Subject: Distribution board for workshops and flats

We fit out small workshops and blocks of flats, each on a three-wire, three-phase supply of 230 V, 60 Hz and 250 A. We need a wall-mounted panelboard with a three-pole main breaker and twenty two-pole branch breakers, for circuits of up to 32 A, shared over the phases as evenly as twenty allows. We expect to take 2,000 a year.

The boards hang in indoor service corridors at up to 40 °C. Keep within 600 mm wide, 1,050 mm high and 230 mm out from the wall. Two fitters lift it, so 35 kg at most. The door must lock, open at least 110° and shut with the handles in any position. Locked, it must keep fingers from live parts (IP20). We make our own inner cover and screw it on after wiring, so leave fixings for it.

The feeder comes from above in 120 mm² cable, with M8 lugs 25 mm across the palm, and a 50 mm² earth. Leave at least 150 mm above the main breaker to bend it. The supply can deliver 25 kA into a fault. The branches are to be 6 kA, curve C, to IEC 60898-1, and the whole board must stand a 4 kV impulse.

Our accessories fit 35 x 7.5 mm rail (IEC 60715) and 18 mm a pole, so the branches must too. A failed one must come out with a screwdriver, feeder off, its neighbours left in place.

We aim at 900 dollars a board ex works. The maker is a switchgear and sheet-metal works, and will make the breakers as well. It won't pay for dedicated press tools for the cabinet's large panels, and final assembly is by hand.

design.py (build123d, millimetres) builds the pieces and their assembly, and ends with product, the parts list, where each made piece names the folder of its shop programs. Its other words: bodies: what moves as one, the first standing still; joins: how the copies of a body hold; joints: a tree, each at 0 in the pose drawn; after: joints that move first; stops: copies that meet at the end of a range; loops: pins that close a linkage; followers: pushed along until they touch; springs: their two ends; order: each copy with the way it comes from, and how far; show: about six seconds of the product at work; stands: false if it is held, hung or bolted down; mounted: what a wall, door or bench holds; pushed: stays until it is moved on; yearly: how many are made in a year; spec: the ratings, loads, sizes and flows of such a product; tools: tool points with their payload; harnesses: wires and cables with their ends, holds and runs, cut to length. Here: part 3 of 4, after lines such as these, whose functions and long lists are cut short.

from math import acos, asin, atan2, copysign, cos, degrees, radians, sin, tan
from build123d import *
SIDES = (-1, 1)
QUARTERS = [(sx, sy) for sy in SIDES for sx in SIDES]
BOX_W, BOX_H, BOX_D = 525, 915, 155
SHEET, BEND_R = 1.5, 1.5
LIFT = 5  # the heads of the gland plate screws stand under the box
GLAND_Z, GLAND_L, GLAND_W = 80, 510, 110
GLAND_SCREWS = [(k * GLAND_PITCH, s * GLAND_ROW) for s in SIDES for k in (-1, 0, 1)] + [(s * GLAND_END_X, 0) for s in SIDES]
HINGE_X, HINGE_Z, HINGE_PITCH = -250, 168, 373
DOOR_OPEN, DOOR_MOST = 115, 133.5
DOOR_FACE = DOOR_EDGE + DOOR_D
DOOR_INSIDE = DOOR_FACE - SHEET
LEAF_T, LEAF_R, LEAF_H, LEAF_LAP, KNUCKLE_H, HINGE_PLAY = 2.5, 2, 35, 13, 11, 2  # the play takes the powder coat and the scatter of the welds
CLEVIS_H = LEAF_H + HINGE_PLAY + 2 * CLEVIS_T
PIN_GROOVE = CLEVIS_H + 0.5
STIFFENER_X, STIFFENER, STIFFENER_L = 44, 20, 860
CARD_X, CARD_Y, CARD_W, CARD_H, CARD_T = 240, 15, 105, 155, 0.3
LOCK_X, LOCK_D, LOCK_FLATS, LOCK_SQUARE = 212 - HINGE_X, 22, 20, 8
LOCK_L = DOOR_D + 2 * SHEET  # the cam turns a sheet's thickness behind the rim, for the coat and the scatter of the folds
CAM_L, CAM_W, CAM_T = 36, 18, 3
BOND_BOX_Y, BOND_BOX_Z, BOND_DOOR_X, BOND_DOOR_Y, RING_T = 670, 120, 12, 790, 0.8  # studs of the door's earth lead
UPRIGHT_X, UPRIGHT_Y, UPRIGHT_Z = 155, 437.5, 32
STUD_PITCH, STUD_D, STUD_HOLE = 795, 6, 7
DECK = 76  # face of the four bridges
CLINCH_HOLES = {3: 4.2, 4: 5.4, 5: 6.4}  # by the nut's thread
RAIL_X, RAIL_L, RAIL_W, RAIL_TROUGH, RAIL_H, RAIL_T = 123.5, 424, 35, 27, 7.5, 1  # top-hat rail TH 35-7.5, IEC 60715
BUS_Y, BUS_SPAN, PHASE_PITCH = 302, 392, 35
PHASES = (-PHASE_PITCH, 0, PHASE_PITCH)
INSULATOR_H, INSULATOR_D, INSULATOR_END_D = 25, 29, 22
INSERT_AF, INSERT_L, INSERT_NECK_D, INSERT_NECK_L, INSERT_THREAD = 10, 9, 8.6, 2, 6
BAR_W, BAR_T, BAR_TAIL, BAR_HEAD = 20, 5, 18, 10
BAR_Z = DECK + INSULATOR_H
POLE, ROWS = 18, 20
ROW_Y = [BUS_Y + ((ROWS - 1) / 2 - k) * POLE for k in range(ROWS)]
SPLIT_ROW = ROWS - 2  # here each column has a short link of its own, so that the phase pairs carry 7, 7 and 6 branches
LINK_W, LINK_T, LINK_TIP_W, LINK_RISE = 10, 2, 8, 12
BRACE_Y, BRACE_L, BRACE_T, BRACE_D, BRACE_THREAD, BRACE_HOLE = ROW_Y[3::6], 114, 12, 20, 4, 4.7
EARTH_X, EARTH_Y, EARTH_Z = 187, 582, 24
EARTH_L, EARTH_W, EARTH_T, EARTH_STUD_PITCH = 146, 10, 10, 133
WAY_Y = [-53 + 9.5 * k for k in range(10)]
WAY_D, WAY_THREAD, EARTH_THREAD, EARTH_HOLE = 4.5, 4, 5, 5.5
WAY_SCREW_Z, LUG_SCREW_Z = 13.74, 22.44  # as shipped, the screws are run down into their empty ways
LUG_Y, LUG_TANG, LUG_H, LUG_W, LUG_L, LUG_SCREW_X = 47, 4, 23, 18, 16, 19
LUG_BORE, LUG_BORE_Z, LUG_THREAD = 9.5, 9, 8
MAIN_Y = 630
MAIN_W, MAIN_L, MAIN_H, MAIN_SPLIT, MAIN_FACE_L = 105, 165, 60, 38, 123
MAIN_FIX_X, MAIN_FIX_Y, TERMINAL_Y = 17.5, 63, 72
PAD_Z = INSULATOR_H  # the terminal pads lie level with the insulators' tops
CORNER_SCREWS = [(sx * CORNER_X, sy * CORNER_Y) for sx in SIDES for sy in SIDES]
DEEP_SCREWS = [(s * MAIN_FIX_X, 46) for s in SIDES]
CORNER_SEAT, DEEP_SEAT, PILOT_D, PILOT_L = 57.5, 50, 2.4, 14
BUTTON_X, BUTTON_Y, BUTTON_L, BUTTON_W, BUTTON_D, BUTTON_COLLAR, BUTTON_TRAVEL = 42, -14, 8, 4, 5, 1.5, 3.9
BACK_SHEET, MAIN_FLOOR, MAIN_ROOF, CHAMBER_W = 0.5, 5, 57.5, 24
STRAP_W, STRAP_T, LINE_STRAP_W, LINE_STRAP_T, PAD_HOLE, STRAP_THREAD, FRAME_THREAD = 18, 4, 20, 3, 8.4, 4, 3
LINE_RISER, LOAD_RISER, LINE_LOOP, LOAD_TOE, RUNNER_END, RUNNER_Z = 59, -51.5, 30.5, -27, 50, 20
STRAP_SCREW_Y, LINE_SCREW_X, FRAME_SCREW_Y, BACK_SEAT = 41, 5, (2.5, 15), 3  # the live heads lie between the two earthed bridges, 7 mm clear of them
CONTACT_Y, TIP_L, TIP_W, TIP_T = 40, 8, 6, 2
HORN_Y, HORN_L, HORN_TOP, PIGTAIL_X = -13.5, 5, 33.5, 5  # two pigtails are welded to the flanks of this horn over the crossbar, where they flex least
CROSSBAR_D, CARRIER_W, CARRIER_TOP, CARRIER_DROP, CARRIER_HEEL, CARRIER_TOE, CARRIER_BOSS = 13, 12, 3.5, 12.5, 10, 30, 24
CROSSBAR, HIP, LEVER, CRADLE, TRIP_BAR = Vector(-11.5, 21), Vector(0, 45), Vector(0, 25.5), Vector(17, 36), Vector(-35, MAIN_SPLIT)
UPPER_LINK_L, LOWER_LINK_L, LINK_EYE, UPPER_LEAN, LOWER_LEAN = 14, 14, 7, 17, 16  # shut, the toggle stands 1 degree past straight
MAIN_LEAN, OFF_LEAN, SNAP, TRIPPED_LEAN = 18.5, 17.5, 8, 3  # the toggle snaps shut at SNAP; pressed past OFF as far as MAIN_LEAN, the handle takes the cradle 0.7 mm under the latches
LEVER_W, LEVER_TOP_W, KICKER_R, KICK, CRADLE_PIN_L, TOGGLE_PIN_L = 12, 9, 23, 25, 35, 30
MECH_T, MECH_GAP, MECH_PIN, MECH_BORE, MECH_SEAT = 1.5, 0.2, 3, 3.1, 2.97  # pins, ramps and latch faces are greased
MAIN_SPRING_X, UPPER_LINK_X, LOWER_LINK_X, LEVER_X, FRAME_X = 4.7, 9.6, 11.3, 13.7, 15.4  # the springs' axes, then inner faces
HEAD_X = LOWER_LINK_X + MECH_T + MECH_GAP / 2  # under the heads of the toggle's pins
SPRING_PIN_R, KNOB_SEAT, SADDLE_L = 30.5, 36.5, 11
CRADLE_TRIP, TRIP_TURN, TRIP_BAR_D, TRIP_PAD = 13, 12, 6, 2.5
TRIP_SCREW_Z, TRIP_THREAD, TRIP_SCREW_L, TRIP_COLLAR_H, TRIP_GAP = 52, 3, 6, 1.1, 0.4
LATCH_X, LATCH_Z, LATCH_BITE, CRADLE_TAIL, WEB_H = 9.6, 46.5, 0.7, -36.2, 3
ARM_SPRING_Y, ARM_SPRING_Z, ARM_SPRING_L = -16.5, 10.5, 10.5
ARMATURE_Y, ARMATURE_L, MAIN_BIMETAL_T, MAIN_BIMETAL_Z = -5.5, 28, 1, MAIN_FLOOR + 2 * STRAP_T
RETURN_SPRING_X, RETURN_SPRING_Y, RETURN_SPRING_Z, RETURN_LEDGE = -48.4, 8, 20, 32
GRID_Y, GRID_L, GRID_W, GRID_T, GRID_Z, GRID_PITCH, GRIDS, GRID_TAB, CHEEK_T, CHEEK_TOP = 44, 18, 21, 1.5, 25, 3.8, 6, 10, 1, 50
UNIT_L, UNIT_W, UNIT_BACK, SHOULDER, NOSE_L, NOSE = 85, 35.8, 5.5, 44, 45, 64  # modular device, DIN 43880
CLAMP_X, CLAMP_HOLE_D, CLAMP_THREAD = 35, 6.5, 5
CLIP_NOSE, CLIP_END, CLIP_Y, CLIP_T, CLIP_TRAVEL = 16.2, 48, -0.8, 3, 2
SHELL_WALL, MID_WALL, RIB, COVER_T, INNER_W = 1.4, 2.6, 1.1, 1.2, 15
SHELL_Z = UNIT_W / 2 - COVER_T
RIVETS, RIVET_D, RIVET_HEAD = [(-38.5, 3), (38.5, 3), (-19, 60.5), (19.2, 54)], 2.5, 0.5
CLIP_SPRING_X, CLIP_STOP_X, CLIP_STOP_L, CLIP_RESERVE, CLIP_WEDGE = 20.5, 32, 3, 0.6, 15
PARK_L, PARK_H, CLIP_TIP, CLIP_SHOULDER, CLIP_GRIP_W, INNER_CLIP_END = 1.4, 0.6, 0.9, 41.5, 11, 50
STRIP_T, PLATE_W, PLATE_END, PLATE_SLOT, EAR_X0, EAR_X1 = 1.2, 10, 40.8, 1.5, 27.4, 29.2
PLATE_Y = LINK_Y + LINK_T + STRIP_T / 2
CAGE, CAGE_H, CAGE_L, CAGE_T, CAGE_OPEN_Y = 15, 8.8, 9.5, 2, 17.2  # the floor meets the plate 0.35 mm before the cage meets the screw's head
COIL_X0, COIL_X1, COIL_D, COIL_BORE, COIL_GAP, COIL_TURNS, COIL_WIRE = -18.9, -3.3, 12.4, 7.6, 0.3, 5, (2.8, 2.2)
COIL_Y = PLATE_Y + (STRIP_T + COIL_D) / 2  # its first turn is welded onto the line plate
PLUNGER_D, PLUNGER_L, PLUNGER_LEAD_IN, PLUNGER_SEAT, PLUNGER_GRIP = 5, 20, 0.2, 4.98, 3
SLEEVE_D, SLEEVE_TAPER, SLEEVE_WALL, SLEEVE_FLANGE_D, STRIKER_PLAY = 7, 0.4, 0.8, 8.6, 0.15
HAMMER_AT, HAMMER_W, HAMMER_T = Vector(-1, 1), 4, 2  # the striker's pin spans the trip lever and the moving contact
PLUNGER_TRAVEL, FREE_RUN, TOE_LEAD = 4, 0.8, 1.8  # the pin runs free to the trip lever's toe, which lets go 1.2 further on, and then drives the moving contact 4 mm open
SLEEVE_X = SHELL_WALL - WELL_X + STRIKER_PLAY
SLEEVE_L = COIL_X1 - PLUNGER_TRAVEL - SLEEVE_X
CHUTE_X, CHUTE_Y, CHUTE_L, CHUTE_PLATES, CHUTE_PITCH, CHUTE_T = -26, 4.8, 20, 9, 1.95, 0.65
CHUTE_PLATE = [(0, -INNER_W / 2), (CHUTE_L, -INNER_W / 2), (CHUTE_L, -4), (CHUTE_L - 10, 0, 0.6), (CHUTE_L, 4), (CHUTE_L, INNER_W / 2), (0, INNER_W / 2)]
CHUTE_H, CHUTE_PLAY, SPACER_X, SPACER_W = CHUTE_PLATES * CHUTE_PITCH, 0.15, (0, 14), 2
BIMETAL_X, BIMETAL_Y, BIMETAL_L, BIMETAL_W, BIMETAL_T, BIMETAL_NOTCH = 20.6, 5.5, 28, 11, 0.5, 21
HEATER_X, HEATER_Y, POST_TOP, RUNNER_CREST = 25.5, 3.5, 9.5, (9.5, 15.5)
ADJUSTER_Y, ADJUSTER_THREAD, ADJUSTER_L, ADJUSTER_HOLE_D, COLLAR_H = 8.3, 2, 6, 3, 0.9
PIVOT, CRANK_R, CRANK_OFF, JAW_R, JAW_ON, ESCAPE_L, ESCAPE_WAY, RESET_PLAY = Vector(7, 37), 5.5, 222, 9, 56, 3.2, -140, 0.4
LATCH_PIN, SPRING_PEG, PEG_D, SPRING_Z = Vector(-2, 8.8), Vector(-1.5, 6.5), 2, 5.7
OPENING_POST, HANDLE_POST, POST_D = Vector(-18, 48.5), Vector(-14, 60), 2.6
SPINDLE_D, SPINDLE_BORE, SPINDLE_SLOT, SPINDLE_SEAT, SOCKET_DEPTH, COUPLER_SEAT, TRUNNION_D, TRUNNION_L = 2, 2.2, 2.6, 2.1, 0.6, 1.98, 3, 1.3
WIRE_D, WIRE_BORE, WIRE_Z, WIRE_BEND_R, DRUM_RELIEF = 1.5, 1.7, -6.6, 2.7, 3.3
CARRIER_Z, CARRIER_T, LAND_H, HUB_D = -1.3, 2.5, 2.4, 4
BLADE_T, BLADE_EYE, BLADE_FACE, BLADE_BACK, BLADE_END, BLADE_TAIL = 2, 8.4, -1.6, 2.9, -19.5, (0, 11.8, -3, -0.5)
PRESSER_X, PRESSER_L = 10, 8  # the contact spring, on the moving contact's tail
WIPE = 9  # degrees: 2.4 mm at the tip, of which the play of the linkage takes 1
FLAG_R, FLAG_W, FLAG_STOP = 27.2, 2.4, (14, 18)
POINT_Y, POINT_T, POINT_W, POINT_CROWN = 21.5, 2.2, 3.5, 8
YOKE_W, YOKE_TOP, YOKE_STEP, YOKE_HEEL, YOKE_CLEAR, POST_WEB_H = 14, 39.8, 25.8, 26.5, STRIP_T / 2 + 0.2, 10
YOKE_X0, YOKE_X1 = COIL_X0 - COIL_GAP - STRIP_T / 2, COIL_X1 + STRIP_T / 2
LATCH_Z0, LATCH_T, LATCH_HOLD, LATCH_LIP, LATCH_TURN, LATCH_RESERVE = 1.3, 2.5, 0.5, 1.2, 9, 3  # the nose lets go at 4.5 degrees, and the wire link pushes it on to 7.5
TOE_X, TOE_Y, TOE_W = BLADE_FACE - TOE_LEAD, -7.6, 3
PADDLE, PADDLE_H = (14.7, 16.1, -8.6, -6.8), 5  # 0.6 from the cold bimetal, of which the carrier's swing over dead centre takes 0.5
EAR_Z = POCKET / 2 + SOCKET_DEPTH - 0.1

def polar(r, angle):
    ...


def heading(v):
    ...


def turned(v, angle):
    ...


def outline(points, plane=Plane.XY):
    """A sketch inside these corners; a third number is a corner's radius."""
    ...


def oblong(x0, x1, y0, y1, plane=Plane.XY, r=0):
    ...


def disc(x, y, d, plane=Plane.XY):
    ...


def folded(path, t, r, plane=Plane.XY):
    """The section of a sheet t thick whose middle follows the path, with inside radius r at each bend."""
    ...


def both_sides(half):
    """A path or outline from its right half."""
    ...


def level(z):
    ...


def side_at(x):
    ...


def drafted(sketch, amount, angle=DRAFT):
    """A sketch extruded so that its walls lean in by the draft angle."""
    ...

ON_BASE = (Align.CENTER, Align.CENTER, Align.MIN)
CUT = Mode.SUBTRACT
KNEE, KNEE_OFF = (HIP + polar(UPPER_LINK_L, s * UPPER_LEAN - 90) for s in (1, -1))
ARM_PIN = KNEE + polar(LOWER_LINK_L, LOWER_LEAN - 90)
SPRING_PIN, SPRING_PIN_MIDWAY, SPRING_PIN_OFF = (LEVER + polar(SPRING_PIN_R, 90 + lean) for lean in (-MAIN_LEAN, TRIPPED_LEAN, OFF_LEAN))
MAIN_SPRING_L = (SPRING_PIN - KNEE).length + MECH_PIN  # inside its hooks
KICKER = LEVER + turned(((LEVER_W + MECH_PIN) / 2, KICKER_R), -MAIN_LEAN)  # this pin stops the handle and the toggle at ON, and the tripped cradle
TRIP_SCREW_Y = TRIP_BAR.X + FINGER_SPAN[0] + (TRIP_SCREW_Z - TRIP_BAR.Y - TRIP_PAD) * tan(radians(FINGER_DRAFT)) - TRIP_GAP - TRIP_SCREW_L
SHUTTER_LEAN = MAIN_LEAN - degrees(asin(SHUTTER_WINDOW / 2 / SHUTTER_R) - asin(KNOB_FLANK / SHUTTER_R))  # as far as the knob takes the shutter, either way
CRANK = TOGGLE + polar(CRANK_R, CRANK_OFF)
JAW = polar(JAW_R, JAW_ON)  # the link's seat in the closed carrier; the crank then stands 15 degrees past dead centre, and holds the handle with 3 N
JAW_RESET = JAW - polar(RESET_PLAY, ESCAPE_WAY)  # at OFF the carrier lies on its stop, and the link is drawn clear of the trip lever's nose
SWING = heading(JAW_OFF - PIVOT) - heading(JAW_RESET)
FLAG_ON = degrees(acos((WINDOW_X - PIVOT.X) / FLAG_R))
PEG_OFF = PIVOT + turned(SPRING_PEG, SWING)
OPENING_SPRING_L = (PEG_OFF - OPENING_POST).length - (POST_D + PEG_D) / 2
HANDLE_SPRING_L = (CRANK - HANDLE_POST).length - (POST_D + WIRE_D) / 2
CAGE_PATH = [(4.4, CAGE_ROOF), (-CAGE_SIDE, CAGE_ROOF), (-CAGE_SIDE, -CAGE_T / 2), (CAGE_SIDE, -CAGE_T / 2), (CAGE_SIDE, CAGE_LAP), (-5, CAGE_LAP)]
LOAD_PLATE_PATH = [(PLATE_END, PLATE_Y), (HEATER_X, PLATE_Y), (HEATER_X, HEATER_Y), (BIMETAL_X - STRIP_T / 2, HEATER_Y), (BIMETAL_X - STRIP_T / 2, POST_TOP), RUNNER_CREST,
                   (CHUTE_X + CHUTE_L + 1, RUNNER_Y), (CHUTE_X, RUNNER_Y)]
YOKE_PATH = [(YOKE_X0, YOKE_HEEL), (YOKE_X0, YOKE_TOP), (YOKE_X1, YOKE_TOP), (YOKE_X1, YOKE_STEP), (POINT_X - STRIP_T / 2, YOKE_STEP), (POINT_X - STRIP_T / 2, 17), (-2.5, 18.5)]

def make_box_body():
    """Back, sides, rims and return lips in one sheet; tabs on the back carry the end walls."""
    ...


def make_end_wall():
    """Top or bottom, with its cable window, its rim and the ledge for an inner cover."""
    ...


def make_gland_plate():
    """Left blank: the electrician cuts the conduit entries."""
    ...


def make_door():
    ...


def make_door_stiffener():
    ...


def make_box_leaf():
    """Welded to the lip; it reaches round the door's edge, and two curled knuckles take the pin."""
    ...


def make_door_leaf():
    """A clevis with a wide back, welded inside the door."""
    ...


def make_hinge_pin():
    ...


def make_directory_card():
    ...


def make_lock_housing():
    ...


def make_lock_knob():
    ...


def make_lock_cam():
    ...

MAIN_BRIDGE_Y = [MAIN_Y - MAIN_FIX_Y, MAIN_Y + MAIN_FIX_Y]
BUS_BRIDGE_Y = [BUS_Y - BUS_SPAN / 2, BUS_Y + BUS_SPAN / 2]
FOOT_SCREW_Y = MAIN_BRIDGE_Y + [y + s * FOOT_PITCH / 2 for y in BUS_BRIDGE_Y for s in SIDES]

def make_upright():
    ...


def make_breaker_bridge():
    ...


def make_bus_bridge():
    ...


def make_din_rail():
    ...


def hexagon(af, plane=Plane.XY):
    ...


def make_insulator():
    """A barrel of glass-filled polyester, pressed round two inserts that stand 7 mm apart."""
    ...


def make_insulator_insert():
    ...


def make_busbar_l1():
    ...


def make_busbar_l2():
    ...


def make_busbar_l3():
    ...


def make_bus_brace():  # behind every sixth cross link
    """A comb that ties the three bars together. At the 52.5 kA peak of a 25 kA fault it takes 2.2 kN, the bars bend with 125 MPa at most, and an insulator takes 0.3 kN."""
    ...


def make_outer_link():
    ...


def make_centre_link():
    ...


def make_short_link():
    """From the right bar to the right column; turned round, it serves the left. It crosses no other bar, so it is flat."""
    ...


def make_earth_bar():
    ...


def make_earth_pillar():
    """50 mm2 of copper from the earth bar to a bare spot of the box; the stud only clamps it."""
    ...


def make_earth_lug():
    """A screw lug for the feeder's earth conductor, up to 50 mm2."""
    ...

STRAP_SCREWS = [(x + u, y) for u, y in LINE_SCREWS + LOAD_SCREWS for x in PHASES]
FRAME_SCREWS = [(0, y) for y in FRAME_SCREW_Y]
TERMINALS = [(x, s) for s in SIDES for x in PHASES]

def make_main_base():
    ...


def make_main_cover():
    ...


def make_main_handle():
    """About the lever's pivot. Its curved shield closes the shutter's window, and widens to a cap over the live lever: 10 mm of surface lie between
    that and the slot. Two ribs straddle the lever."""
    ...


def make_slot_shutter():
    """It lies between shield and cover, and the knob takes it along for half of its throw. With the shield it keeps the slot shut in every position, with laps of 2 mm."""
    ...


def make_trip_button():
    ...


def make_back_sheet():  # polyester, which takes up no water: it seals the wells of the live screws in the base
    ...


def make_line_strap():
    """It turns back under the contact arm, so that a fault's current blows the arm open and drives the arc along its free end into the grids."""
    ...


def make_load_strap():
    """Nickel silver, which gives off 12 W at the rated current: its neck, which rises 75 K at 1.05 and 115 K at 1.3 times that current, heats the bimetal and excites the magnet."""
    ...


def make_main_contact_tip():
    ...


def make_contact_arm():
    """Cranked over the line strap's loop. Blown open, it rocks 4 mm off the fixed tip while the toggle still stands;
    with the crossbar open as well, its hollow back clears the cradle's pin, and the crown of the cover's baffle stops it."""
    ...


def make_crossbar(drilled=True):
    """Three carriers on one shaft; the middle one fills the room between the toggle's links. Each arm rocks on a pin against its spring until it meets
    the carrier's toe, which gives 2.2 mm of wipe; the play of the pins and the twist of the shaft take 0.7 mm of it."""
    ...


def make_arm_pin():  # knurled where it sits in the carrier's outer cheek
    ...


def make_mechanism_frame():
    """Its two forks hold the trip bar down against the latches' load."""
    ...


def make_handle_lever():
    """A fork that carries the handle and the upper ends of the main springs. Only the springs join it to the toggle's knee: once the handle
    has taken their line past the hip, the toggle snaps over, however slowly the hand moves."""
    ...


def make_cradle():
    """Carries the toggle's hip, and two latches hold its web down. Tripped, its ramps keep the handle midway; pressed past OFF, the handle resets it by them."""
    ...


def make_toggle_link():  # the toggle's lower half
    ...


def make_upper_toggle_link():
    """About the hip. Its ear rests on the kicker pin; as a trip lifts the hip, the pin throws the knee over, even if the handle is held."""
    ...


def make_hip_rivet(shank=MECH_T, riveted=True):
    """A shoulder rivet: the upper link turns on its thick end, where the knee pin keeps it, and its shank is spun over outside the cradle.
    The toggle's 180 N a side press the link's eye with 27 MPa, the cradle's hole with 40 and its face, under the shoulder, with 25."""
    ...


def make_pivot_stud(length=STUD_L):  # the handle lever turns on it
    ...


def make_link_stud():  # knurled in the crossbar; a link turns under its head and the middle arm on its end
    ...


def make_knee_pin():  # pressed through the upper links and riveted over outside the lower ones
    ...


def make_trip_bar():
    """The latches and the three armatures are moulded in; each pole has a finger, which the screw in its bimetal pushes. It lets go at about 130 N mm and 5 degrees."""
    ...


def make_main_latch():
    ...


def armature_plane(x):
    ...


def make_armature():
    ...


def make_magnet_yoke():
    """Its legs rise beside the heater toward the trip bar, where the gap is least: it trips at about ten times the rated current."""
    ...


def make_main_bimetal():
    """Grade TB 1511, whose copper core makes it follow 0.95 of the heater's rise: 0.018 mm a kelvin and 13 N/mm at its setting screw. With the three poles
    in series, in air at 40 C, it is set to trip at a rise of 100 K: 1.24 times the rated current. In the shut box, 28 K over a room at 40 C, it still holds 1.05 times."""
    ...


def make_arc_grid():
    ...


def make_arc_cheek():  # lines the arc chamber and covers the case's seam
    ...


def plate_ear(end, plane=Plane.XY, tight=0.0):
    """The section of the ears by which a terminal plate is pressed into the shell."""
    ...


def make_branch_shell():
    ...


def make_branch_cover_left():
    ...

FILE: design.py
def make_contact_carrier():
    """Drawn closed. The wire link lies at the end of its slot for as long as the trip lever bars the way; tripped, it slides inward, and the carrier
    opens fully even if the handle is held. The flag stands under the shell's window only while the contacts are really shut."""
    face, seat, under = level(CARRIER_Z), BLADE_TAIL[3] + PRESSER_L, BLADE_TAIL[2]
    left, right = PRESSER_X - 1.4, PRESSER_X + 1.4
    head = [(right + 1.3, seat + 1.5, 1), (6, 10.5, 3), (-4.8, 11.8, 2), (-4.8, 6)]
    plate = outline([(-2.6, -3.4, 2), (6, -3.4, 2), (7.5, under - 1.8, 0.5), (right + 1.3, under - 1.8, 1), *head], face)
    land = outline([*head, (0, 6, 1), (1, 4.6, 1), (4, 3.2, 1), (left, 3.2), (left, seat), (right, seat), (right, 3.2), (right + 1.3, 3.2)], face)
    flag = oblong(11, FLAG_R, -FLAG_W / 2, FLAG_W / 2, face.rotated((0, 0, FLAG_ON)), 0.4)
    with BuildPart() as carrier:
        add([drafted(shape, -CARRIER_T) for shape in (plate, flag)])
        add([drafted(shape, LAND_H) for shape in (land, flag, oblong(left, right, under - 1.6, under, face))])  # the last stops the moving contact's tail
        extrude(disc(0, 0, HUB_D, face), LAND_H)
        add(drafted(disc(0, 0, HUB_D + 0.5, face), -INNER_W / 2 - CARRIER_Z))
        with BuildSketch():
            with Locations((0, 0), LATCH_PIN):
                Circle(SPINDLE_BORE / 2)
            with Locations(polar((WIRE_BORE - WIRE_D) / 2, ESCAPE_WAY - 90)):  # the slot's play lies on the side that carries no load
                SlotCenterPoint(JAW + polar((ESCAPE_L - RESET_PLAY) / 2, ESCAPE_WAY), JAW_RESET, WIRE_BORE)
        extrude(amount=INNER_W, both=True, mode=CUT)
    return carrier.part


def make_trip_lever():
    """Its nose props the wire link, square to the load. A lip over the nose lies on the wire and is the lever's only rest, so the bite is one moulded step,
    whatever the play of slot and pins. Its plate keeps the moving contact and its spring in the carrier. The striker hits its toe,
    15 mm under the lever's pin, and the bimetal draws its paddle; the opening spring, on its peg, also resets it."""
    thrust, over = heading(LATCH_PIN - JAW), ESCAPE_WAY - 90
    lip = JAW + turned((WIRE_D / 2, -LATCH_LIP), over)
    nose = [JAW + turned((WIRE_D / 2, v), thrust) for v in (LATCH_HOLD, WIRE_D / 2 * tan(radians(over - thrust) / 2))] + [lip, lip + polar(LATCH_LIP, over)]
    slack, tripped = (LATCH_PIN + turned(-LATCH_PIN, a) for a in (LATCH_RESERVE, -LATCH_TURN))
    u0, u1, v0, v1 = PADDLE
    with BuildPart() as lever:
        with BuildSketch(level(LATCH_Z0)):
            add(outline([*[(p.X, p.Y) for p in nose], (-1.5, 10.5), (-3.6, 9), (-4.6, 0, 2), (TOE_X, -4, 2), (TOE_X, TOE_Y), (TOE_X + TOE_W, TOE_Y, 1), (2, -4.5, 2), (9, -4.5, 2), (13, v0, 1),
                         (u1, v0), (u1, v1), (u0, v1), (11.5, -3, 2), (11.5, 5, 1), (8.5, 5, 1), (6, 2.6, 2), (0.3, 2.6, 1), (0.3, 7.8, 0.6)]))
            with Locations(LATCH_PIN):
                Circle(2.2)
            SlotCenterPoint((slack + tripped) / 2, tripped - tripped.normalized() * (SPINDLE_SLOT - SPINDLE_D) / 2, SPINDLE_SLOT, mode=CUT)  # its end stops the tripped lever on the carrier's spindle
        extrude(amount=LATCH_T)
        extrude(disc(SPRING_PEG.X, SPRING_PEG.Y, PEG_D, level(LATCH_Z0)), INNER_W / 2 - LATCH_Z0)
        add(drafted(oblong(*PADDLE, level(LATCH_Z0)), -PADDLE_H))
        extrude(disc(LATCH_PIN.X, LATCH_PIN.Y, COUPLER_SEAT), INNER_W, mode=CUT)
    return lever.part


def make_moving_contact():
    """Solid copper, 9 mm2, silver plated, with an arc horn below the point of contact. It turns on the carrier's hub, and a steel spring presses its tail."""
    with BuildPart() as blade:
        with BuildSketch():
            Circle(BLADE_EYE / 2)
            add(outline([(BLADE_FACE, 0), (BLADE_FACE, BLADE_END + 1.7, 0.6), (1.2, BLADE_END, 0.8), (BLADE_BACK, BLADE_END + 3, 2), (BLADE_BACK, -3.8), (BLADE_BACK + 3, 0)]))
            add(oblong(*BLADE_TAIL, Plane.XY.rotated((0, 0, WIPE)), 0.4))
            Circle(HUB_D / 2 + 0.1, mode=CUT)
        extrude(amount=BLADE_T / 2, both=True)
    return blade.part


def make_branch_contact_tip():
    with BuildPart() as tip:
        extrude(oblong(-POINT_W / 2, POINT_W / 2, -POINT_W / 2, POINT_W / 2, Plane.YZ, 0.5), POINT_T)
        extrude(disc(POINT_T - POINT_CROWN, 0, 2 * POINT_CROWN), POINT_W, both=True, mode=Mode.INTERSECT)  # its crown
    return tip.part


def make_clamp_cage():
    """The strip's ends overlap and are tapped together. The screw bears on the terminal plate and draws the cage's floor up under the conductor."""
    with BuildPart() as cage:
        extrude(folded(CAGE_PATH, CAGE_T, CAGE_T / 2, Plane.ZY), CAGE_L / 2, both=True)
        extrude(disc(0, 0, CLAMP_THREAD, Plane.XZ.offset(-CAGE)), CAGE / 2, mode=CUT)
    return cage.part

def make_line_plate():
    with BuildPart() as plate:
        extrude(oblong(-PLATE_END, COIL_X0 + COIL_WIRE[0], PLATE_Y - STRIP_T / 2, PLATE_Y + STRIP_T / 2), PLATE_W / 2, both=True)
        extrude(plate_ear(-1), EAR_Z, both=True)
    return plate.part


def make_load_plate():  # terminal plate, bimetal post and arc runner in one strip
    with BuildPart() as plate:
        extrude(folded(LOAD_PLATE_PATH, STRIP_T, STRIP_T), PLATE_W / 2, both=True)
        extrude(plate_ear(1), EAR_Z, both=True)
        # a drawn collar for the calibration screw, whose tip presses the leaning post back and whose head lies 13 mm inside the shell
        extrude(disc(ADJUSTER_Y, 0, ADJUSTER_THREAD + STRIP_T, side_at(HEATER_X - STRIP_T / 2)), -COLLAR_H)
        extrude(disc(ADJUSTER_Y, 0, ADJUSTER_THREAD, side_at(HEATER_X)), STRIP_T + COLLAR_H, both=True, mode=CUT)
    return plate.part


def hammer_section(plane, play=0.0):
    """The striker's pin, about the coil's axis."""
    with BuildSketch(plane) as section, Locations(HAMMER_AT):
        SlotOverall(HAMMER_W + 2 * play, HAMMER_T + 2 * play, rotation=90)
    return section.sketch.face()


def make_coil_yoke():
    """Magnet frame, fixed contact and arc horn in one strip. The plunger passes through its rear leg, and is drawn to its front leg; the two holes guide the striker."""
    rear, front = (Plane((x, COIL_Y, 0), x_dir=(0, 1, 0), z_dir=(1, 0, 0)) for x in (YOKE_X0, YOKE_X1))
    with BuildPart() as yoke:
        extrude(folded(YOKE_PATH, STRIP_T, STRIP_T), YOKE_W / 2, both=True)
        extrude([disc(0, 0, SLEEVE_D + 0.2, rear), hammer_section(front, STRIKER_PLAY)], STRIP_T, both=True, mode=CUT)
    return yoke.part


def tube(outer, bore, length):
    with BuildPart() as ring:
        Cylinder(outer / 2, length, align=ON_BASE)
        Hole(bore / 2)
    return ring.part


def make_trip_coil():  # five turns of enamelled flat wire: it trips at about eight times the rated current (curve C)
    return tube(COIL_D, COIL_BORE, COIL_X1 - COIL_X0)


def make_striker():
    """An insulating sleeve that carries the plunger through the coil. Its spring bears on the flange, and its pin, which leads no flux past the gap, is the hammer."""
    r, floor = SLEEVE_D / 2, SLEEVE_L - SLEEVE_WALL
    with BuildPart() as striker:
        revolve(outline([(0, floor), (PLUNGER_SEAT / 2, floor), (PLUNGER_SEAT / 2, floor - PLUNGER_GRIP), (r - SLEEVE_WALL, 0), (SLEEVE_FLANGE_D / 2, 0), (SLEEVE_FLANGE_D / 2, SLEEVE_WALL),
                         (r, SLEEVE_WALL), (r - SLEEVE_TAPER / 2, SLEEVE_L), (0, SLEEVE_L)], Plane.XZ), Axis.Z)
        add(drafted(hammer_section(level(SLEEVE_L)), PIVOT.X + TOE_X - FREE_RUN - SLEEVE_X - SLEEVE_L))
    return striker.part


def make_plunger():  # knurled where it is pressed into the striker
    """Soft iron. Where the striker meets the trip lever it pulls 2.2, 4.4 and 5.7 N at the crest of 5, 8 and 10 times the rated current; its spring and the two latches
    take 3.9 to 4.3 N. At 6 kA it parts the contacts after 1.3 ms and has them 4 mm open after 1.8, and the breaker lets 36 000 A2s through."""
    with BuildPart() as plunger:
        Cylinder(PLUNGER_D / 2, PLUNGER_L, align=ON_BASE)
        chamfer(plunger.edges().sort_by(Axis.Z)[-1], PLUNGER_LEAD_IN)
    return plunger.part


def make_branch_bimetal():
    """Grade TB 1577, heated by 2.1 W between its pigtail and its foot. At the paddle it moves 1.6 mm at 1.13 and 2.6 mm at 1.45 times the rated current,
    and as drawn it trips at 2.1 mm. Its post is formed so that it stands 1.3 mm too near the paddle, and the screw is run in, 2.4 mm a turn, until the pole trips in time.
    A short circuit of 45 000 A2s warms it by 310 K. The trip lever passes through its notch."""
    with BuildPart() as strip:
        extrude(oblong(0, BIMETAL_L, -BIMETAL_W / 2, BIMETAL_W / 2, Plane.YZ, 0.5), BIMETAL_T)
        extrude(oblong(BIMETAL_NOTCH, 2 * BIMETAL_L, LATCH_Z0 - 0.6, BIMETAL_W, Plane.YZ, 0.5), BIMETAL_T, mode=CUT)
    return strip.part


def make_arc_chute():
    """Notched steel plates, which 1.3 mm strips of vulcanised fibre along both flanks part from each other and from the arc runner; the shell's hood keeps the pile together.
    They split the arc into short ones of about 30 V each."""
    with BuildPart() as chute:
        extrude([outline(CHUTE_PLATE, level(k * CHUTE_PITCH)) for k in range(CHUTE_PLATES)], CHUTE_T)
        extrude([oblong(*SPACER_X, s * (INNER_W / 2 - SPACER_W), s * INNER_W / 2, level(k * CHUTE_PITCH + CHUTE_T)) for k in range(CHUTE_PLATES) for s in SIDES], CHUTE_PITCH - CHUTE_T)
    return chute.part


def rail_clip(grip, eye):
    """Its nose snaps behind the rail's lip and wedges it against the shell. Drawn back by a screwdriver and tilted forward, it parks with its notch on the shell's tooth."""
    half, stop, park = INNER_W / 2, CLIP_STOP_X + CLIP_STOP_L + CLIP_RESERVE, UNIT_L / 2 - CLIP_TRAVEL + 0.2
    face, lip = Plane.XZ.offset(-CLIP_Y), Vector(RAIL_W / 2, -RAIL_T)
    edge = [(CLIP_NOSE, half), (CLIP_SPRING_X, half), (CLIP_SPRING_X, half - 2.8), (CLIP_STOP_X - CLIP_TRAVEL, half - 2.8), (CLIP_STOP_X - CLIP_TRAVEL, half - 5), (stop, half - 5), (stop, half), (CLIP_SHOULDER, half)]
    low, high = (lip + polar(s * 2, CLIP_WEDGE) for s in SIDES)
    with BuildPart() as clip:
        extrude(outline(edge + grip + [(x, -z) for x, z in edge[::-1]], face), CLIP_T)
        extrude(oblong(*eye, face, 1), CLIP_T, mode=CUT)
        extrude([outline([(CLIP_NOSE, CLIP_Y - CLIP_TIP), (CLIP_NOSE, CLIP_Y - CLIP_T), (CLIP_NOSE + 2.1, CLIP_Y - CLIP_T)]),  # lead-in, wedge and notch
                 outline([(low.X, low.Y), (high.X, high.Y), (low.X, high.Y)]), oblong(park - PARK_L - 0.6, park, CLIP_Y - PARK_H - 0.2, CLIP_Y)], half, both=True, mode=CUT)
    return clip.part


def make_rail_clip():
    half = CLIP_GRIP_W / 2
    return rail_clip([(CLIP_SHOULDER, half), (CLIP_END, half, 2.5), (CLIP_END, -half, 2.5), (CLIP_SHOULDER, -half)], (UNIT_L / 2, CLIP_END - 1.5, -4, 4))


def make_inner_rail_clip():
    """Its eye lies between the two poles, where a screwdriver passes between the cross links."""
    near, far = UNIT_L / 2 + 1, POLE / 2 + 5
    return rail_clip([(CLIP_SHOULDER, 4), (near, 4), (near, far, 1.5), (INNER_CLIP_END, far, 1.5), (INNER_CLIP_END, 2, 2.5), (near, -CLIP_GRIP_W / 2, 2), (CLIP_SHOULDER, -CLIP_GRIP_W / 2)],
                     (near + 1.8, INNER_CLIP_END - 2, POLE / 2 - 3.2, POLE / 2 + 3.2))


def make_shell_rivet():
    with BuildPart() as rivet:
        Cylinder(RIVET_D / 2, UNIT_W)
        for s in SIDES:
            extrude(disc(0, 0, 4, level(s * UNIT_W / 2)), -s * RIVET_HEAD)
        Hole(RIVET_D / 2 - 0.3)
    return rivet.part


# ---- Coil springs: wire, outside diameter, active coils, free length, fitted length, ends. A hooked spring's lengths are those between its two pins, or over them for the main spring
SPRINGS = {
    # each 70 N at ON and OFF, 115 N at most, 29 N tripped; with pin friction up to 0.35 the pair breaks the toggle, and pulls it home without a run-up
    "Main spring": (1.5, 9, 8, 21.8, MAIN_SPRING_L, "hooks"),
    "Contact spring": (0.9, 6.4, 4.5, 13.3, ARM_SPRING_L, "closed"),  # 7 N on the tips as they touch, 19 N when shut
    "Trip bar spring": (0.4, 3.4, 14, 20.5, TRIP_BAR.Y - TRIP_PAD - RETURN_SPRING_Z, "closed"),
    "Opening spring": (0.45, 3.5, 22, 12, OPENING_SPRING_L, "hooks"),
    "Handle spring": (0.35, 3, 24, 10, HANDLE_SPRING_L, "hooks"),  # 11 N mm at OFF
    "Branch contact spring": (0.4, 2.4, 9.5, 8.9, PRESSER_L, "closed"),  # 2 N on the tip as it touches, 4 N when shut with all play taken up
    "Plunger spring": (0.45, 8.2, 2.5, 12.8, YOKE_X0 - STRIP_T / 2 - SLEEVE_X - SLEEVE_WALL, "closed"),  # 2 N: it holds the plunger back at five times the rated current
    "Clip spring": (0.4, 2.4, 17, 13.6, CLIP_STOP_X - CLIP_SPRING_X, "closed"),
}


def make_spring(name):
    wire, outer, _, _, fitted, _ = SPRINGS[name]
    return tube(outer, outer - 2 * wire, fitted)


# ---- Pigtails: cords, mm2 of each, free length; and their welds: place, and the angle at which they leave
MAIN_PIGTAIL = (6, 4, 37)
BRANCH_PIGTAIL = (3, 1.5, 16.3)
HORN_WELD = Location((HORN_Y, 28.5), 162)
STRAP_WELD = Location((-33, MAIN_FLOOR + STRAP_T), 100)
SIDEWAYS = Rot(0, 45, 0)  # the branch pigtail bows across its pole
BLADE_WELD = Location((BLADE_BACK, -5.5), -25) * SIDEWAYS
BIMETAL_WELD = Location((BIMETAL_X, 23.5), 118) * SIDEWAYS


# ---- Standard parts
PAN_HEADS = {2: (4, 1.6), 2.9: (5.5, 2.4), 3: (5.6, 2.4), 4: (8, 3.1), 4.2: (8, 3.5), 5: (9.5, 3.7), 6: (12, 4.6)}
WASHERS = {5: (10, 0.8), 6: (12.5, 1), 8: (16, 1.4)}
NUTS = {5: (8, 4.7), 6: (10, 5.2), 8: (13, 6.8), LOCK_D: (27, 5)}


def make_pan_screw(d, length):
    head, high = PAN_HEADS[d]
    with BuildPart() as screw:
        revolve(outline([(0, -length), (0.38 * d, -length), (d / 2, 0.12 * d - length), (d / 2, 0), (head / 2, 0), (head / 2, high, 0.55 * high), (0, high)], Plane.XZ), Axis.Z)
        for plane in (Plane.XZ, Plane.YZ):
            extrude(outline(both_sides([(0.1 * head, 0.35 * high), (0.28 * head, high)]), plane), 0.06 * head, both=True, mode=CUT)
    return screw.part


def make_slotted_screw(d, length):
    head, high = 2 * d, 0.6 * d
    with BuildPart() as screw:
        revolve(outline([(0, -length), (0.38 * d, -length), (d / 2, 0.12 * d - length), (d / 2, 0), (head / 2, 0), (head / 2, high, high / 2), (0, high)], Plane.XZ), Axis.Z)
        extrude(oblong(-0.8, 0.8, -head, head, level(high)), -high / 2, mode=CUT)
    return screw.part


def make_cap_screw(d, length):
    head, key = {4: (7, 3), 8: (13, 6)}[d]
    with BuildPart() as screw:
        revolve(outline([(0, -length), (d / 2 - 0.5, -length), (d / 2, 0.5 - length), (d / 2, 0), (head / 2, 0), (head / 2, d, d / 10), (0, d)], Plane.XZ), Axis.Z)
        extrude(hexagon(key, level(d)), -0.55 * d, mode=CUT)
    return screw.part


def make_button_screw(d, length):
    head, high = 1.9 * d, 0.55 * d
    with BuildPart() as screw:
        revolve(outline([(0, -length), (0.38 * d, -length), (d / 2, 0.12 * d - length), (d / 2, 0), (head / 2, 0), (head / 2, 0.15 * high), (0.38 * head, 0.75 * high, d / 2), (0.39 * d, high), (0, high)], Plane.XZ), Axis.Z)
        extrude(hexagon(0.625 * d, level(high)), -0.6 * high, mode=CUT)
    return screw.part


def with_washer(plain_screw, d):
    """A combination screw: its spring washer is captive under the head."""
    with BuildPart() as screw:
        add(Pos(0, 0, WASHERS[d][1]) * plain_screw)
        extrude(disc(0, 0, WASHERS[d][0]), WASHERS[d][1])
    return screw.part


def make_set_screw(d, length):
    with BuildPart() as screw:
        extrude(disc(0, 0, d), -length)
        extrude(hexagon(d / 2), -d / 2, mode=CUT)
    return screw.part


def make_pin(d, length):
    """A dowel pin or a clinch stud."""
    with BuildPart() as pin:
        Cylinder(d / 2, length, align=ON_BASE)
        chamfer(pin.edges().sort_by(Axis.Z)[-1], d / 10)
    return pin.part


def make_nut(d):
    flats, high = NUTS[d]
    with BuildPart() as nut:
        extrude(hexagon(flats), high)
        revolve(outline([(d / 2, 0), (0.49 * flats, 0), (0.6 * flats, 0.06 * flats), (0.6 * flats, high - 0.06 * flats), (0.49 * flats, high), (d / 2, high)], Plane.XZ), Axis.Z, mode=Mode.INTERSECT)
    return nut.part


def make_flange_nut(d):
    """Its serrations lock it, and bite through the zinc to carry the earth."""
    r = {5: 11.8, 6: 14.2}[d] / 2
    with BuildPart() as nut:
        revolve(outline([(0, 0), (r, 0), (r, 1.1), (0.75 * d, 2.2), (0, 2.2)], Plane.XZ), Axis.Z)
        extrude(hexagon(NUTS[d][0]), d)
        Hole(d / 2)
    return nut.part


def make_clinch_nut(d):
    shank, (body, high) = CLINCH_HOLES[d], {3: (6.3, 1.5), 4: (7.9, 2), 5: (8.7, 2)}[d]
    with BuildPart() as nut:
        Cylinder(body / 2, high, align=ON_BASE)
        extrude(disc(0, 0, shank), -0.9)
        Hole(d / 2)
    return nut.part


def make_e_clip():
    with BuildPart() as clip:
        with BuildSketch():
            Circle(4.5)
            Circle(2, mode=CUT)
            Rectangle(5, 3.3, align=(Align.MIN, Align.CENTER), mode=CUT)
        extrude(amount=0.7)
    return clip.part


# ---- Places
WALL = Pos(0, 0, LIFT) * Rot(90, 0, 0)
BEHIND, HALF_TURN, ACROSS, UPWARD = Rot(180, 0, 0), Rot(0, 0, 180), Location(Plane.YZ), Rot(-90, 0, 0)


def wall(x, y, z):
    return WALL * Pos(x, y, z)


def pivot(p, x=0):
    """A place in the main breaker whose z runs across the poles."""
    return MAIN * Pos(x, p.X, p.Y) * ACROSS


def outward(p, x):
    return pivot(p, x) * (BEHIND if x < 0 else Location())


ENDS = [WALL, wall(0, BOX_H, 0) * HALF_TURN]
GLANDS = [end * Pos(0, 0, GLAND_Z) * Rot(90, 0, 0) for end in ENDS]
HINGE_LINE = wall(HINGE_X, BOX_H / 2, HINGE_Z)
DOOR = HINGE_LINE * Rot(0, -DOOR_OPEN, 0)
HINGES = [Pos(0, k * HINGE_PITCH, 0) for k in (-1, 0, 1)]
LOCK = DOOR * Pos(LOCK_X, 0, DOOR_FACE)
FRAME_STUDS = [wall(sx * UPRIGHT_X, UPRIGHT_Y + sy * STUD_PITCH / 2, 0) for sx, sy in QUARTERS]
EARTH_STUDS = [wall(sx * EARTH_X, EARTH_Y + sy * EARTH_STUD_PITCH / 2, 0) for sx, sy in QUARTERS]
BOND_STUDS = [wall(-BOX_W / 2, BOND_BOX_Y, BOND_BOX_Z) * ACROSS, DOOR * Pos(BOND_DOOR_X, BOND_DOOR_Y - BOX_H / 2, DOOR_FACE) * BEHIND]
EARTH_BARS = [wall(s * EARTH_X, EARTH_Y, EARTH_Z) for s in SIDES]
LUG = EARTH_BARS[1] * Pos(0, LUG_Y, EARTH_T)
FEET = [wall(s * UPRIGHT_X, y, UPRIGHT_Z) for y in FOOT_SCREW_Y for s in SIDES]
POSTS = [wall(x, y, DECK) for y in BUS_BRIDGE_Y for x in PHASES]
RAIL_SEATS = [wall(s * RAIL_X, y, DECK) for y in BUS_BRIDGE_Y for s in SIDES]
LINKS = [wall(0, y, BAR_Z + BAR_T) for y in ROW_Y]
LINK_FEET = [link * Pos(PHASES[k % 3], 0, LINK_T) for k, link in enumerate(LINKS)] + [LINKS[SPLIT_ROW] * Pos(PHASE_PITCH, 0, LINK_T)]
BRACES = [wall(0, y, BAR_Z) for y in BRACE_Y]
MAIN = wall(0, MAIN_Y, DECK)
MAIN_POLES = [MAIN * Pos(x, 0, 0) for x in PHASES]
MAIN_FIXINGS = [MAIN * Pos(sx * MAIN_FIX_X, sy * MAIN_FIX_Y, 0) for sx, sy in QUARTERS]
PADS = [MAIN * Pos(x, s * TERMINAL_Y, PAD_Z) for x, s in TERMINALS]
BOLT_SEATS = [pad * Pos(0, 0, BAR_T if s < 0 else 0) for pad, (_, s) in zip(PADS, TERMINALS)]
HANDLE = MAIN * Pos(0, LEVER.X, LEVER.Y) * Rot(-MAIN_LEAN, 0, 0)
TRIP = MAIN * Pos(0, TRIP_BAR.X, TRIP_BAR.Y)
UNITS = [wall(s * RAIL_X, y - POLE / 2, DECK + RAIL_H) * Rot(0, 0, 90 - 90 * s) * Rot(90, 0, 0) for y in ROW_Y[::2] for s in SIDES]
POLES = [unit * Pos(0, 0, s * POLE / 2) for unit in UNITS for s in SIDES]
CARRIERS = [pole * Pos(PIVOT) * Rot(0, 0, SWING) for pole in POLES]
BLADES = [carrier * Rot(0, 0, -WIPE) for carrier in CARRIERS]
COILS = [pole * Pos(COIL_X0, COIL_Y, 0) * ACROSS for pole in POLES]
STRIKERS = [pole * Pos(SLEEVE_X, COIL_Y, 0) * ACROSS for pole in POLES]
CLIPS = [pole * Rot(0, a, 0) for pole in POLES[1::2] for a in (0, 180)]
ADJUSTER_X = BIMETAL_X + BIMETAL_T + ADJUSTER_L
SPRING_PLACES = {
    "Main spring": [MAIN * Pos(s * MAIN_SPRING_X, KNEE.X, KNEE.Y) * Rot(heading(SPRING_PIN - KNEE) - 90, 0, 0) * Pos(0, 0, -MECH_PIN / 2) for s in SIDES],
    "Contact spring": [pole * Pos(0, ARM_SPRING_Y, ARM_SPRING_Z) for pole in MAIN_POLES],
    "Trip bar spring": [TRIP * Pos(RETURN_SPRING_X, RETURN_SPRING_Y, -TRIP_PAD) * BEHIND],
    "Opening spring": [pole * Pos(OPENING_POST) * Rot(0, 0, heading(PEG_OFF - OPENING_POST)) * Pos(POST_D / 2, 0, SPRING_Z) * ACROSS for pole in POLES[1::2]],
    "Handle spring": [pole * Pos(HANDLE_POST) * Rot(0, 0, heading(CRANK - HANDLE_POST)) * Pos(POST_D / 2, 0, (DRUM_RELIEF - INNER_W) / 2) * ACROSS for pole in POLES[::2]],
    "Branch contact spring": [carrier * Pos(PRESSER_X, BLADE_TAIL[3], 0) * UPWARD for carrier in CARRIERS],
    "Plunger spring": [striker * Pos(0, 0, SLEEVE_WALL) for striker in STRIKERS],
    "Clip spring": [clip * Pos(CLIP_SPRING_X, CLIP_Y - CLIP_T / 2, SIDES[k % 2] * (INNER_W / 2 - 1.3)) * ACROSS for k, clip in enumerate(CLIPS)],
}


def copies(piece, places):
    return [place * piece for place in places]


def springs(name):
    return copies(make_spring(name), SPRING_PLACES[name])


if __name__ == "__main__":
    assembly = Compound(children=[
        wall(0, BOX_H / 2, 0) * make_box_body(),  # Box body-1
        *copies(make_end_wall(), ENDS),  # End wall
        *copies(make_gland_plate(), GLANDS),  # Gland plate
        *copies(make_pan_screw(4.2, 9.5), [plate * Pos(x, y, SHEET) for plate in GLANDS for x, y in GLAND_SCREWS]),  # Gland plate screw
        *copies(make_box_leaf(), [HINGE_LINE * hinge * Pos(0, HINGE_PLAY / 2, 0) for hinge in HINGES]),  # Box hinge leaf
        DOOR * make_door(),  # Door-1
        DOOR * Pos(STIFFENER_X, 0, DOOR_INSIDE) * make_door_stiffener(),  # Door stiffener-1
        *copies(make_door_leaf(), [DOOR * hinge for hinge in HINGES]),  # Door hinge leaf
        *copies(make_hinge_pin(), [DOOR * hinge * Pos(0, -CLEVIS_H / 2, 0) * UPWARD for hinge in HINGES]),  # Hinge pin
        *copies(make_e_clip(), [DOOR * hinge * Pos(0, PIN_GROOVE - CLEVIS_H / 2 + 0.05, 0) * UPWARD * Rot(0, 0, -90) for hinge in HINGES]),  # Hinge pin clip
        DOOR * Pos(CARD_X, CARD_Y, DOOR_INSIDE - CARD_T) * make_directory_card(),  # Circuit directory-1
        LOCK * make_lock_housing(),  # Lock housing-1
        LOCK * Pos(0, 0, -SHEET) * BEHIND * make_nut(LOCK_D),  # Lock nut-1
        LOCK * make_lock_knob(),  # Lock knob-1
        LOCK * Pos(0, 0, -LOCK_L - CAM_T) * make_lock_cam(),  # Lock cam-1
        LOCK * Pos(0, 0, -LOCK_L - CAM_T) * BEHIND * make_pan_screw(5, 8),  # Cam screw-1
        *copies(make_pin(EARTH_THREAD, 12), BOND_STUDS),  # Bond stud
        *copies(make_flange_nut(5), [stud * Pos(0, 0, SHEET + RING_T) for stud in BOND_STUDS]),  # Bond nut
        *copies(make_pin(STUD_D, 60), FRAME_STUDS),  # Frame stud
        *copies(make_nut(6), [stud * Pos(0, 0, UPRIGHT_Z - SHEET) * BEHIND for stud in FRAME_STUDS]),  # Frame nut
        *copies(make_flange_nut(6), [stud * Pos(0, 0, UPRIGHT_Z) for stud in FRAME_STUDS]),  # Frame flange nut
        *copies(make_upright(), [wall(s * UPRIGHT_X, UPRIGHT_Y, UPRIGHT_Z) for s in SIDES]),  # Upright
        *copies(make_breaker_bridge(), [wall(0, y, DECK) for y in MAIN_BRIDGE_Y]),  # Breaker bridge
        *copies(make_bus_bridge(), [wall(0, y, DECK) for y in BUS_BRIDGE_Y]),  # Bus bridge
        *copies(make_pan_screw(5, 25), [foot * Pos(0, 0, -SHEET) * BEHIND for foot in FEET]),  # Bridge screw
        *copies(make_nut(5), [foot * Pos(0, 0, SHEET) for foot in FEET]),  # Bridge nut
        *copies(make_din_rail(), [wall(s * RAIL_X, BUS_Y, DECK) for s in SIDES]),  # DIN rail
        *copies(make_pan_screw(5, 8), [seat * Pos(0, 0, RAIL_T) for seat in RAIL_SEATS]),  # Rail screw
        *copies(make_clinch_nut(5), [seat * Pos(0, 0, -SHEET) * BEHIND for seat in RAIL_SEATS]),  # Rail clinch nut
        *copies(make_insulator(), POSTS),  # Standoff insulator
        *copies(make_insulator_insert(), [post * Pos(0, 0, z) for post in POSTS for z in (0, INSULATOR_H - INSERT_L)]),  # Insulator insert
        *copies(make_pan_screw(6, 8), [post * Pos(0, 0, -SHEET) * BEHIND for post in POSTS]),  # Insulator screw
        wall(PHASES[0], BUS_Y, BAR_Z) * make_busbar_l1(),  # Busbar L1-1
        wall(PHASES[1], BUS_Y, BAR_Z) * make_busbar_l2(),  # Busbar L2-1
        wall(PHASES[2], BUS_Y, BAR_Z) * make_busbar_l3(),  # Busbar L3-1
        *copies(make_bus_brace(), BRACES),  # Bus brace
        *copies(make_pan_screw(BRACE_THREAD, 25), [brace * Pos(0, 0, -BRACE_D) * BEHIND for brace in BRACES]),  # Brace screw
        *copies(with_washer(make_slotted_screw(6, 12), 6), [post * Pos(0, 0, INSULATOR_H + BAR_T) for post in POSTS]),  # Busbar screw
        *copies(make_outer_link(), LINKS[:SPLIT_ROW:3] + [link * HALF_TURN for link in LINKS[2::3]]),  # Outer cross link
        *copies(make_centre_link(), LINKS[1::3]),  # Centre cross link
        *copies(make_short_link(), [LINKS[SPLIT_ROW] * HALF_TURN, LINKS[SPLIT_ROW]]),  # Short link
        *copies(with_washer(make_pan_screw(5, 8), 5), LINK_FEET),  # Link screw
        *copies(make_pin(EARTH_THREAD, 65), EARTH_STUDS),  # Earth stud
        *copies(make_earth_pillar(), [stud * Pos(0, 0, SHEET) for stud in EARTH_STUDS]),  # Earth pillar
        *copies(make_flange_nut(5), [stud * Pos(0, 0, EARTH_Z + EARTH_T) for stud in EARTH_STUDS]),  # Earth nut
        *copies(make_earth_bar(), EARTH_BARS),  # Earth bar
        *copies(make_pan_screw(4, 12), [bar * Pos(0, y, WAY_SCREW_Z) for bar in EARTH_BARS for y in WAY_Y]),  # Earth bar screw
        LUG * make_earth_lug(),  # Earth lug-1
        LUG * Pos(0, 0, LUG_TANG) * make_pan_screw(EARTH_THREAD, 12),  # Lug screw-1
        LUG * Pos(LUG_SCREW_X, 0, LUG_SCREW_Z) * make_set_screw(LUG_THREAD, 16),  # Lug set screw-1
        MAIN * make_main_base(),  # Main breaker base-1
        MAIN * make_main_cover(),  # Main breaker cover-1
        MAIN * make_back_sheet(),  # Main back sheet-1
        *copies(make_pan_screw(2.9, 32), [MAIN * Pos(x, y, CORNER_SEAT) for x, y in CORNER_SCREWS]),  # Cover corner screw
        *copies(make_pan_screw(2.9, 22), [MAIN * Pos(x, y, DEEP_SEAT) for x, y in DEEP_SCREWS]),  # Cover screw
        *copies(make_cap_screw(4, 45), [seat * Pos(0, 0, MAIN_SPLIT) for seat in MAIN_FIXINGS]),  # Main fixing screw
        *copies(make_clinch_nut(4), [seat * Pos(0, 0, -SHEET) * BEHIND for seat in MAIN_FIXINGS]),  # Main clinch nut
        *copies(make_line_strap(), MAIN_POLES),  # Line strap
        *copies(make_load_strap(), MAIN_POLES),  # Load strap

        *copies(make_button_screw(STRAP_THREAD, 6), [MAIN * Pos(x, y, BACK_SEAT) * BEHIND for x, y in STRAP_SCREWS]),  # Strap screw
        *copies(make_pan_screw(FRAME_THREAD, 5), [MAIN * Pos(x, y, BACK_SEAT) * BEHIND for x, y in FRAME_SCREWS]),  # Mechanism screw
        *copies(make_nut(8), [pad * Pos(0, 0, -STRAP_T if s < 0 else -LINE_STRAP_T) * BEHIND * Rot(0, 0, 90) for pad, (_, s) in zip(PADS, TERMINALS)]),  # Terminal nut
        *copies(with_washer(make_cap_screw(8, 20), 8), BOLT_SEATS),  # Terminal bolt
        *copies(make_main_contact_tip(), [pole * Pos(0, CONTACT_Y, RUNNER_Z + z) for z in (0, TIP_T) for pole in MAIN_POLES]),  # Main contact tip
        *copies(make_contact_arm(), [pole * ACROSS for pole in MAIN_POLES]),  # Contact arm
        *springs("Contact spring"),  # Contact spring
        MAIN * Pos(0, CROSSBAR.X, CROSSBAR.Y) * make_crossbar(),  # Crossbar-1
        *copies(make_arm_pin(), [outward(ARM_PIN, x) * Pos(0, 0, CARRIER_W / 2) * BEHIND for x in PHASES[::2]]),  # Arm pin
        *copies(make_link_stud(), [outward(ARM_PIN, s * HEAD_X) * BEHIND for s in SIDES]),  # Link stud
        MAIN * make_mechanism_frame(),  # Mechanism frame-1
        *copies(make_clinch_nut(FRAME_THREAD), [MAIN * Pos(0, y, MAIN_FLOOR + MECH_T) for y in FRAME_SCREW_Y]),  # Mechanism clinch nut
        MAIN * make_cradle(),  # Cradle-1
        *copies(make_pin(MECH_PIN, CRADLE_PIN_L), [pivot(p, -CRADLE_PIN_L / 2) for p in (CRADLE, KICKER)]),  # Cradle pin
        *copies(make_upper_toggle_link(), [pivot(HIP, x) for x in (-UPPER_LINK_X - MECH_T, UPPER_LINK_X)]),  # Upper toggle link
        *copies(make_toggle_link(), [pivot(ARM_PIN, x) * Rot(0, 0, LOWER_LEAN) for x in (-LOWER_LINK_X - MECH_T, LOWER_LINK_X)]),  # Toggle link
        pivot(KNEE, -HEAD_X) * make_knee_pin(),  # Knee pin-1
        pivot(SPRING_PIN, -TOGGLE_PIN_L / 2) * make_pin(MECH_PIN, TOGGLE_PIN_L),  # Toggle pin-1
        *copies(make_hip_rivet(), [outward(HIP, s * LOWER_LINK_X) for s in SIDES]),  # Hip rivet
        *copies(make_pivot_stud(), [outward(LEVER, s * (FRAME_X + MECH_T)) * BEHIND for s in SIDES]),  # Pivot stud
        *springs("Main spring"),  # Main spring
        HANDLE * make_handle_lever(),  # Handle lever-1
        HANDLE * make_main_handle(),  # Main handle-1
        HANDLE * Pos(0, 0, KNOB_SEAT - MECH_T) * BEHIND * make_pan_screw(2.9, 6.5),  # Handle screw-1
        MAIN * Pos(0, LEVER.X, LEVER.Y) * Rot(-SHUTTER_LEAN, 0, 0) * make_slot_shutter(),  # Slot shutter-1
        TRIP * make_trip_bar(),  # Trip bar-1
        *copies(make_main_latch(), [pivot(TRIP_BAR, s * LATCH_X) for s in SIDES]),  # Main latch
        *copies(make_set_screw(TRIP_THREAD, TRIP_SCREW_L), [pole * Pos(0, TRIP_SCREW_Y, TRIP_SCREW_Z) * Rot(90, 0, 0) for pole in MAIN_POLES]),  # Trip setting screw
        *copies(make_armature(), [TRIP * Location(armature_plane(x)) for x in PHASES]),  # Armature
        *copies(make_magnet_yoke(), MAIN_POLES),  # Magnet yoke
        *copies(make_main_bimetal(), [pole * Pos(0, LOAD_RISER + STRAP_T / 2 + MAIN_BIMETAL_T, MAIN_BIMETAL_Z) * Rot(90, 0, 0) for pole in MAIN_POLES]),  # Main bimetal
        *springs("Trip bar spring"),  # Trip bar spring
        MAIN * Pos(BUTTON_X, BUTTON_Y, MAIN_ROOF) * make_trip_button(),  # Trip button-1
        *copies(make_arc_grid(), [pole * Pos(0, GRID_Y, GRID_Z + k * GRID_PITCH) for pole in MAIN_POLES for k in range(GRIDS)]),  # Arc grid
        *copies(make_arc_cheek(), [pole * Pos(x, GRID_Y, 0) * ACROSS for pole in MAIN_POLES for x in (-GRID_W / 2 - CHEEK_T, GRID_W / 2)]),  # Arc chute cheek
        *copies(make_branch_shell(), UNITS),  # Branch shell
        *copies(make_branch_cover_left(), [unit * Pos(0, 0, -SHELL_Z) for unit in UNITS]),  # Branch cover left
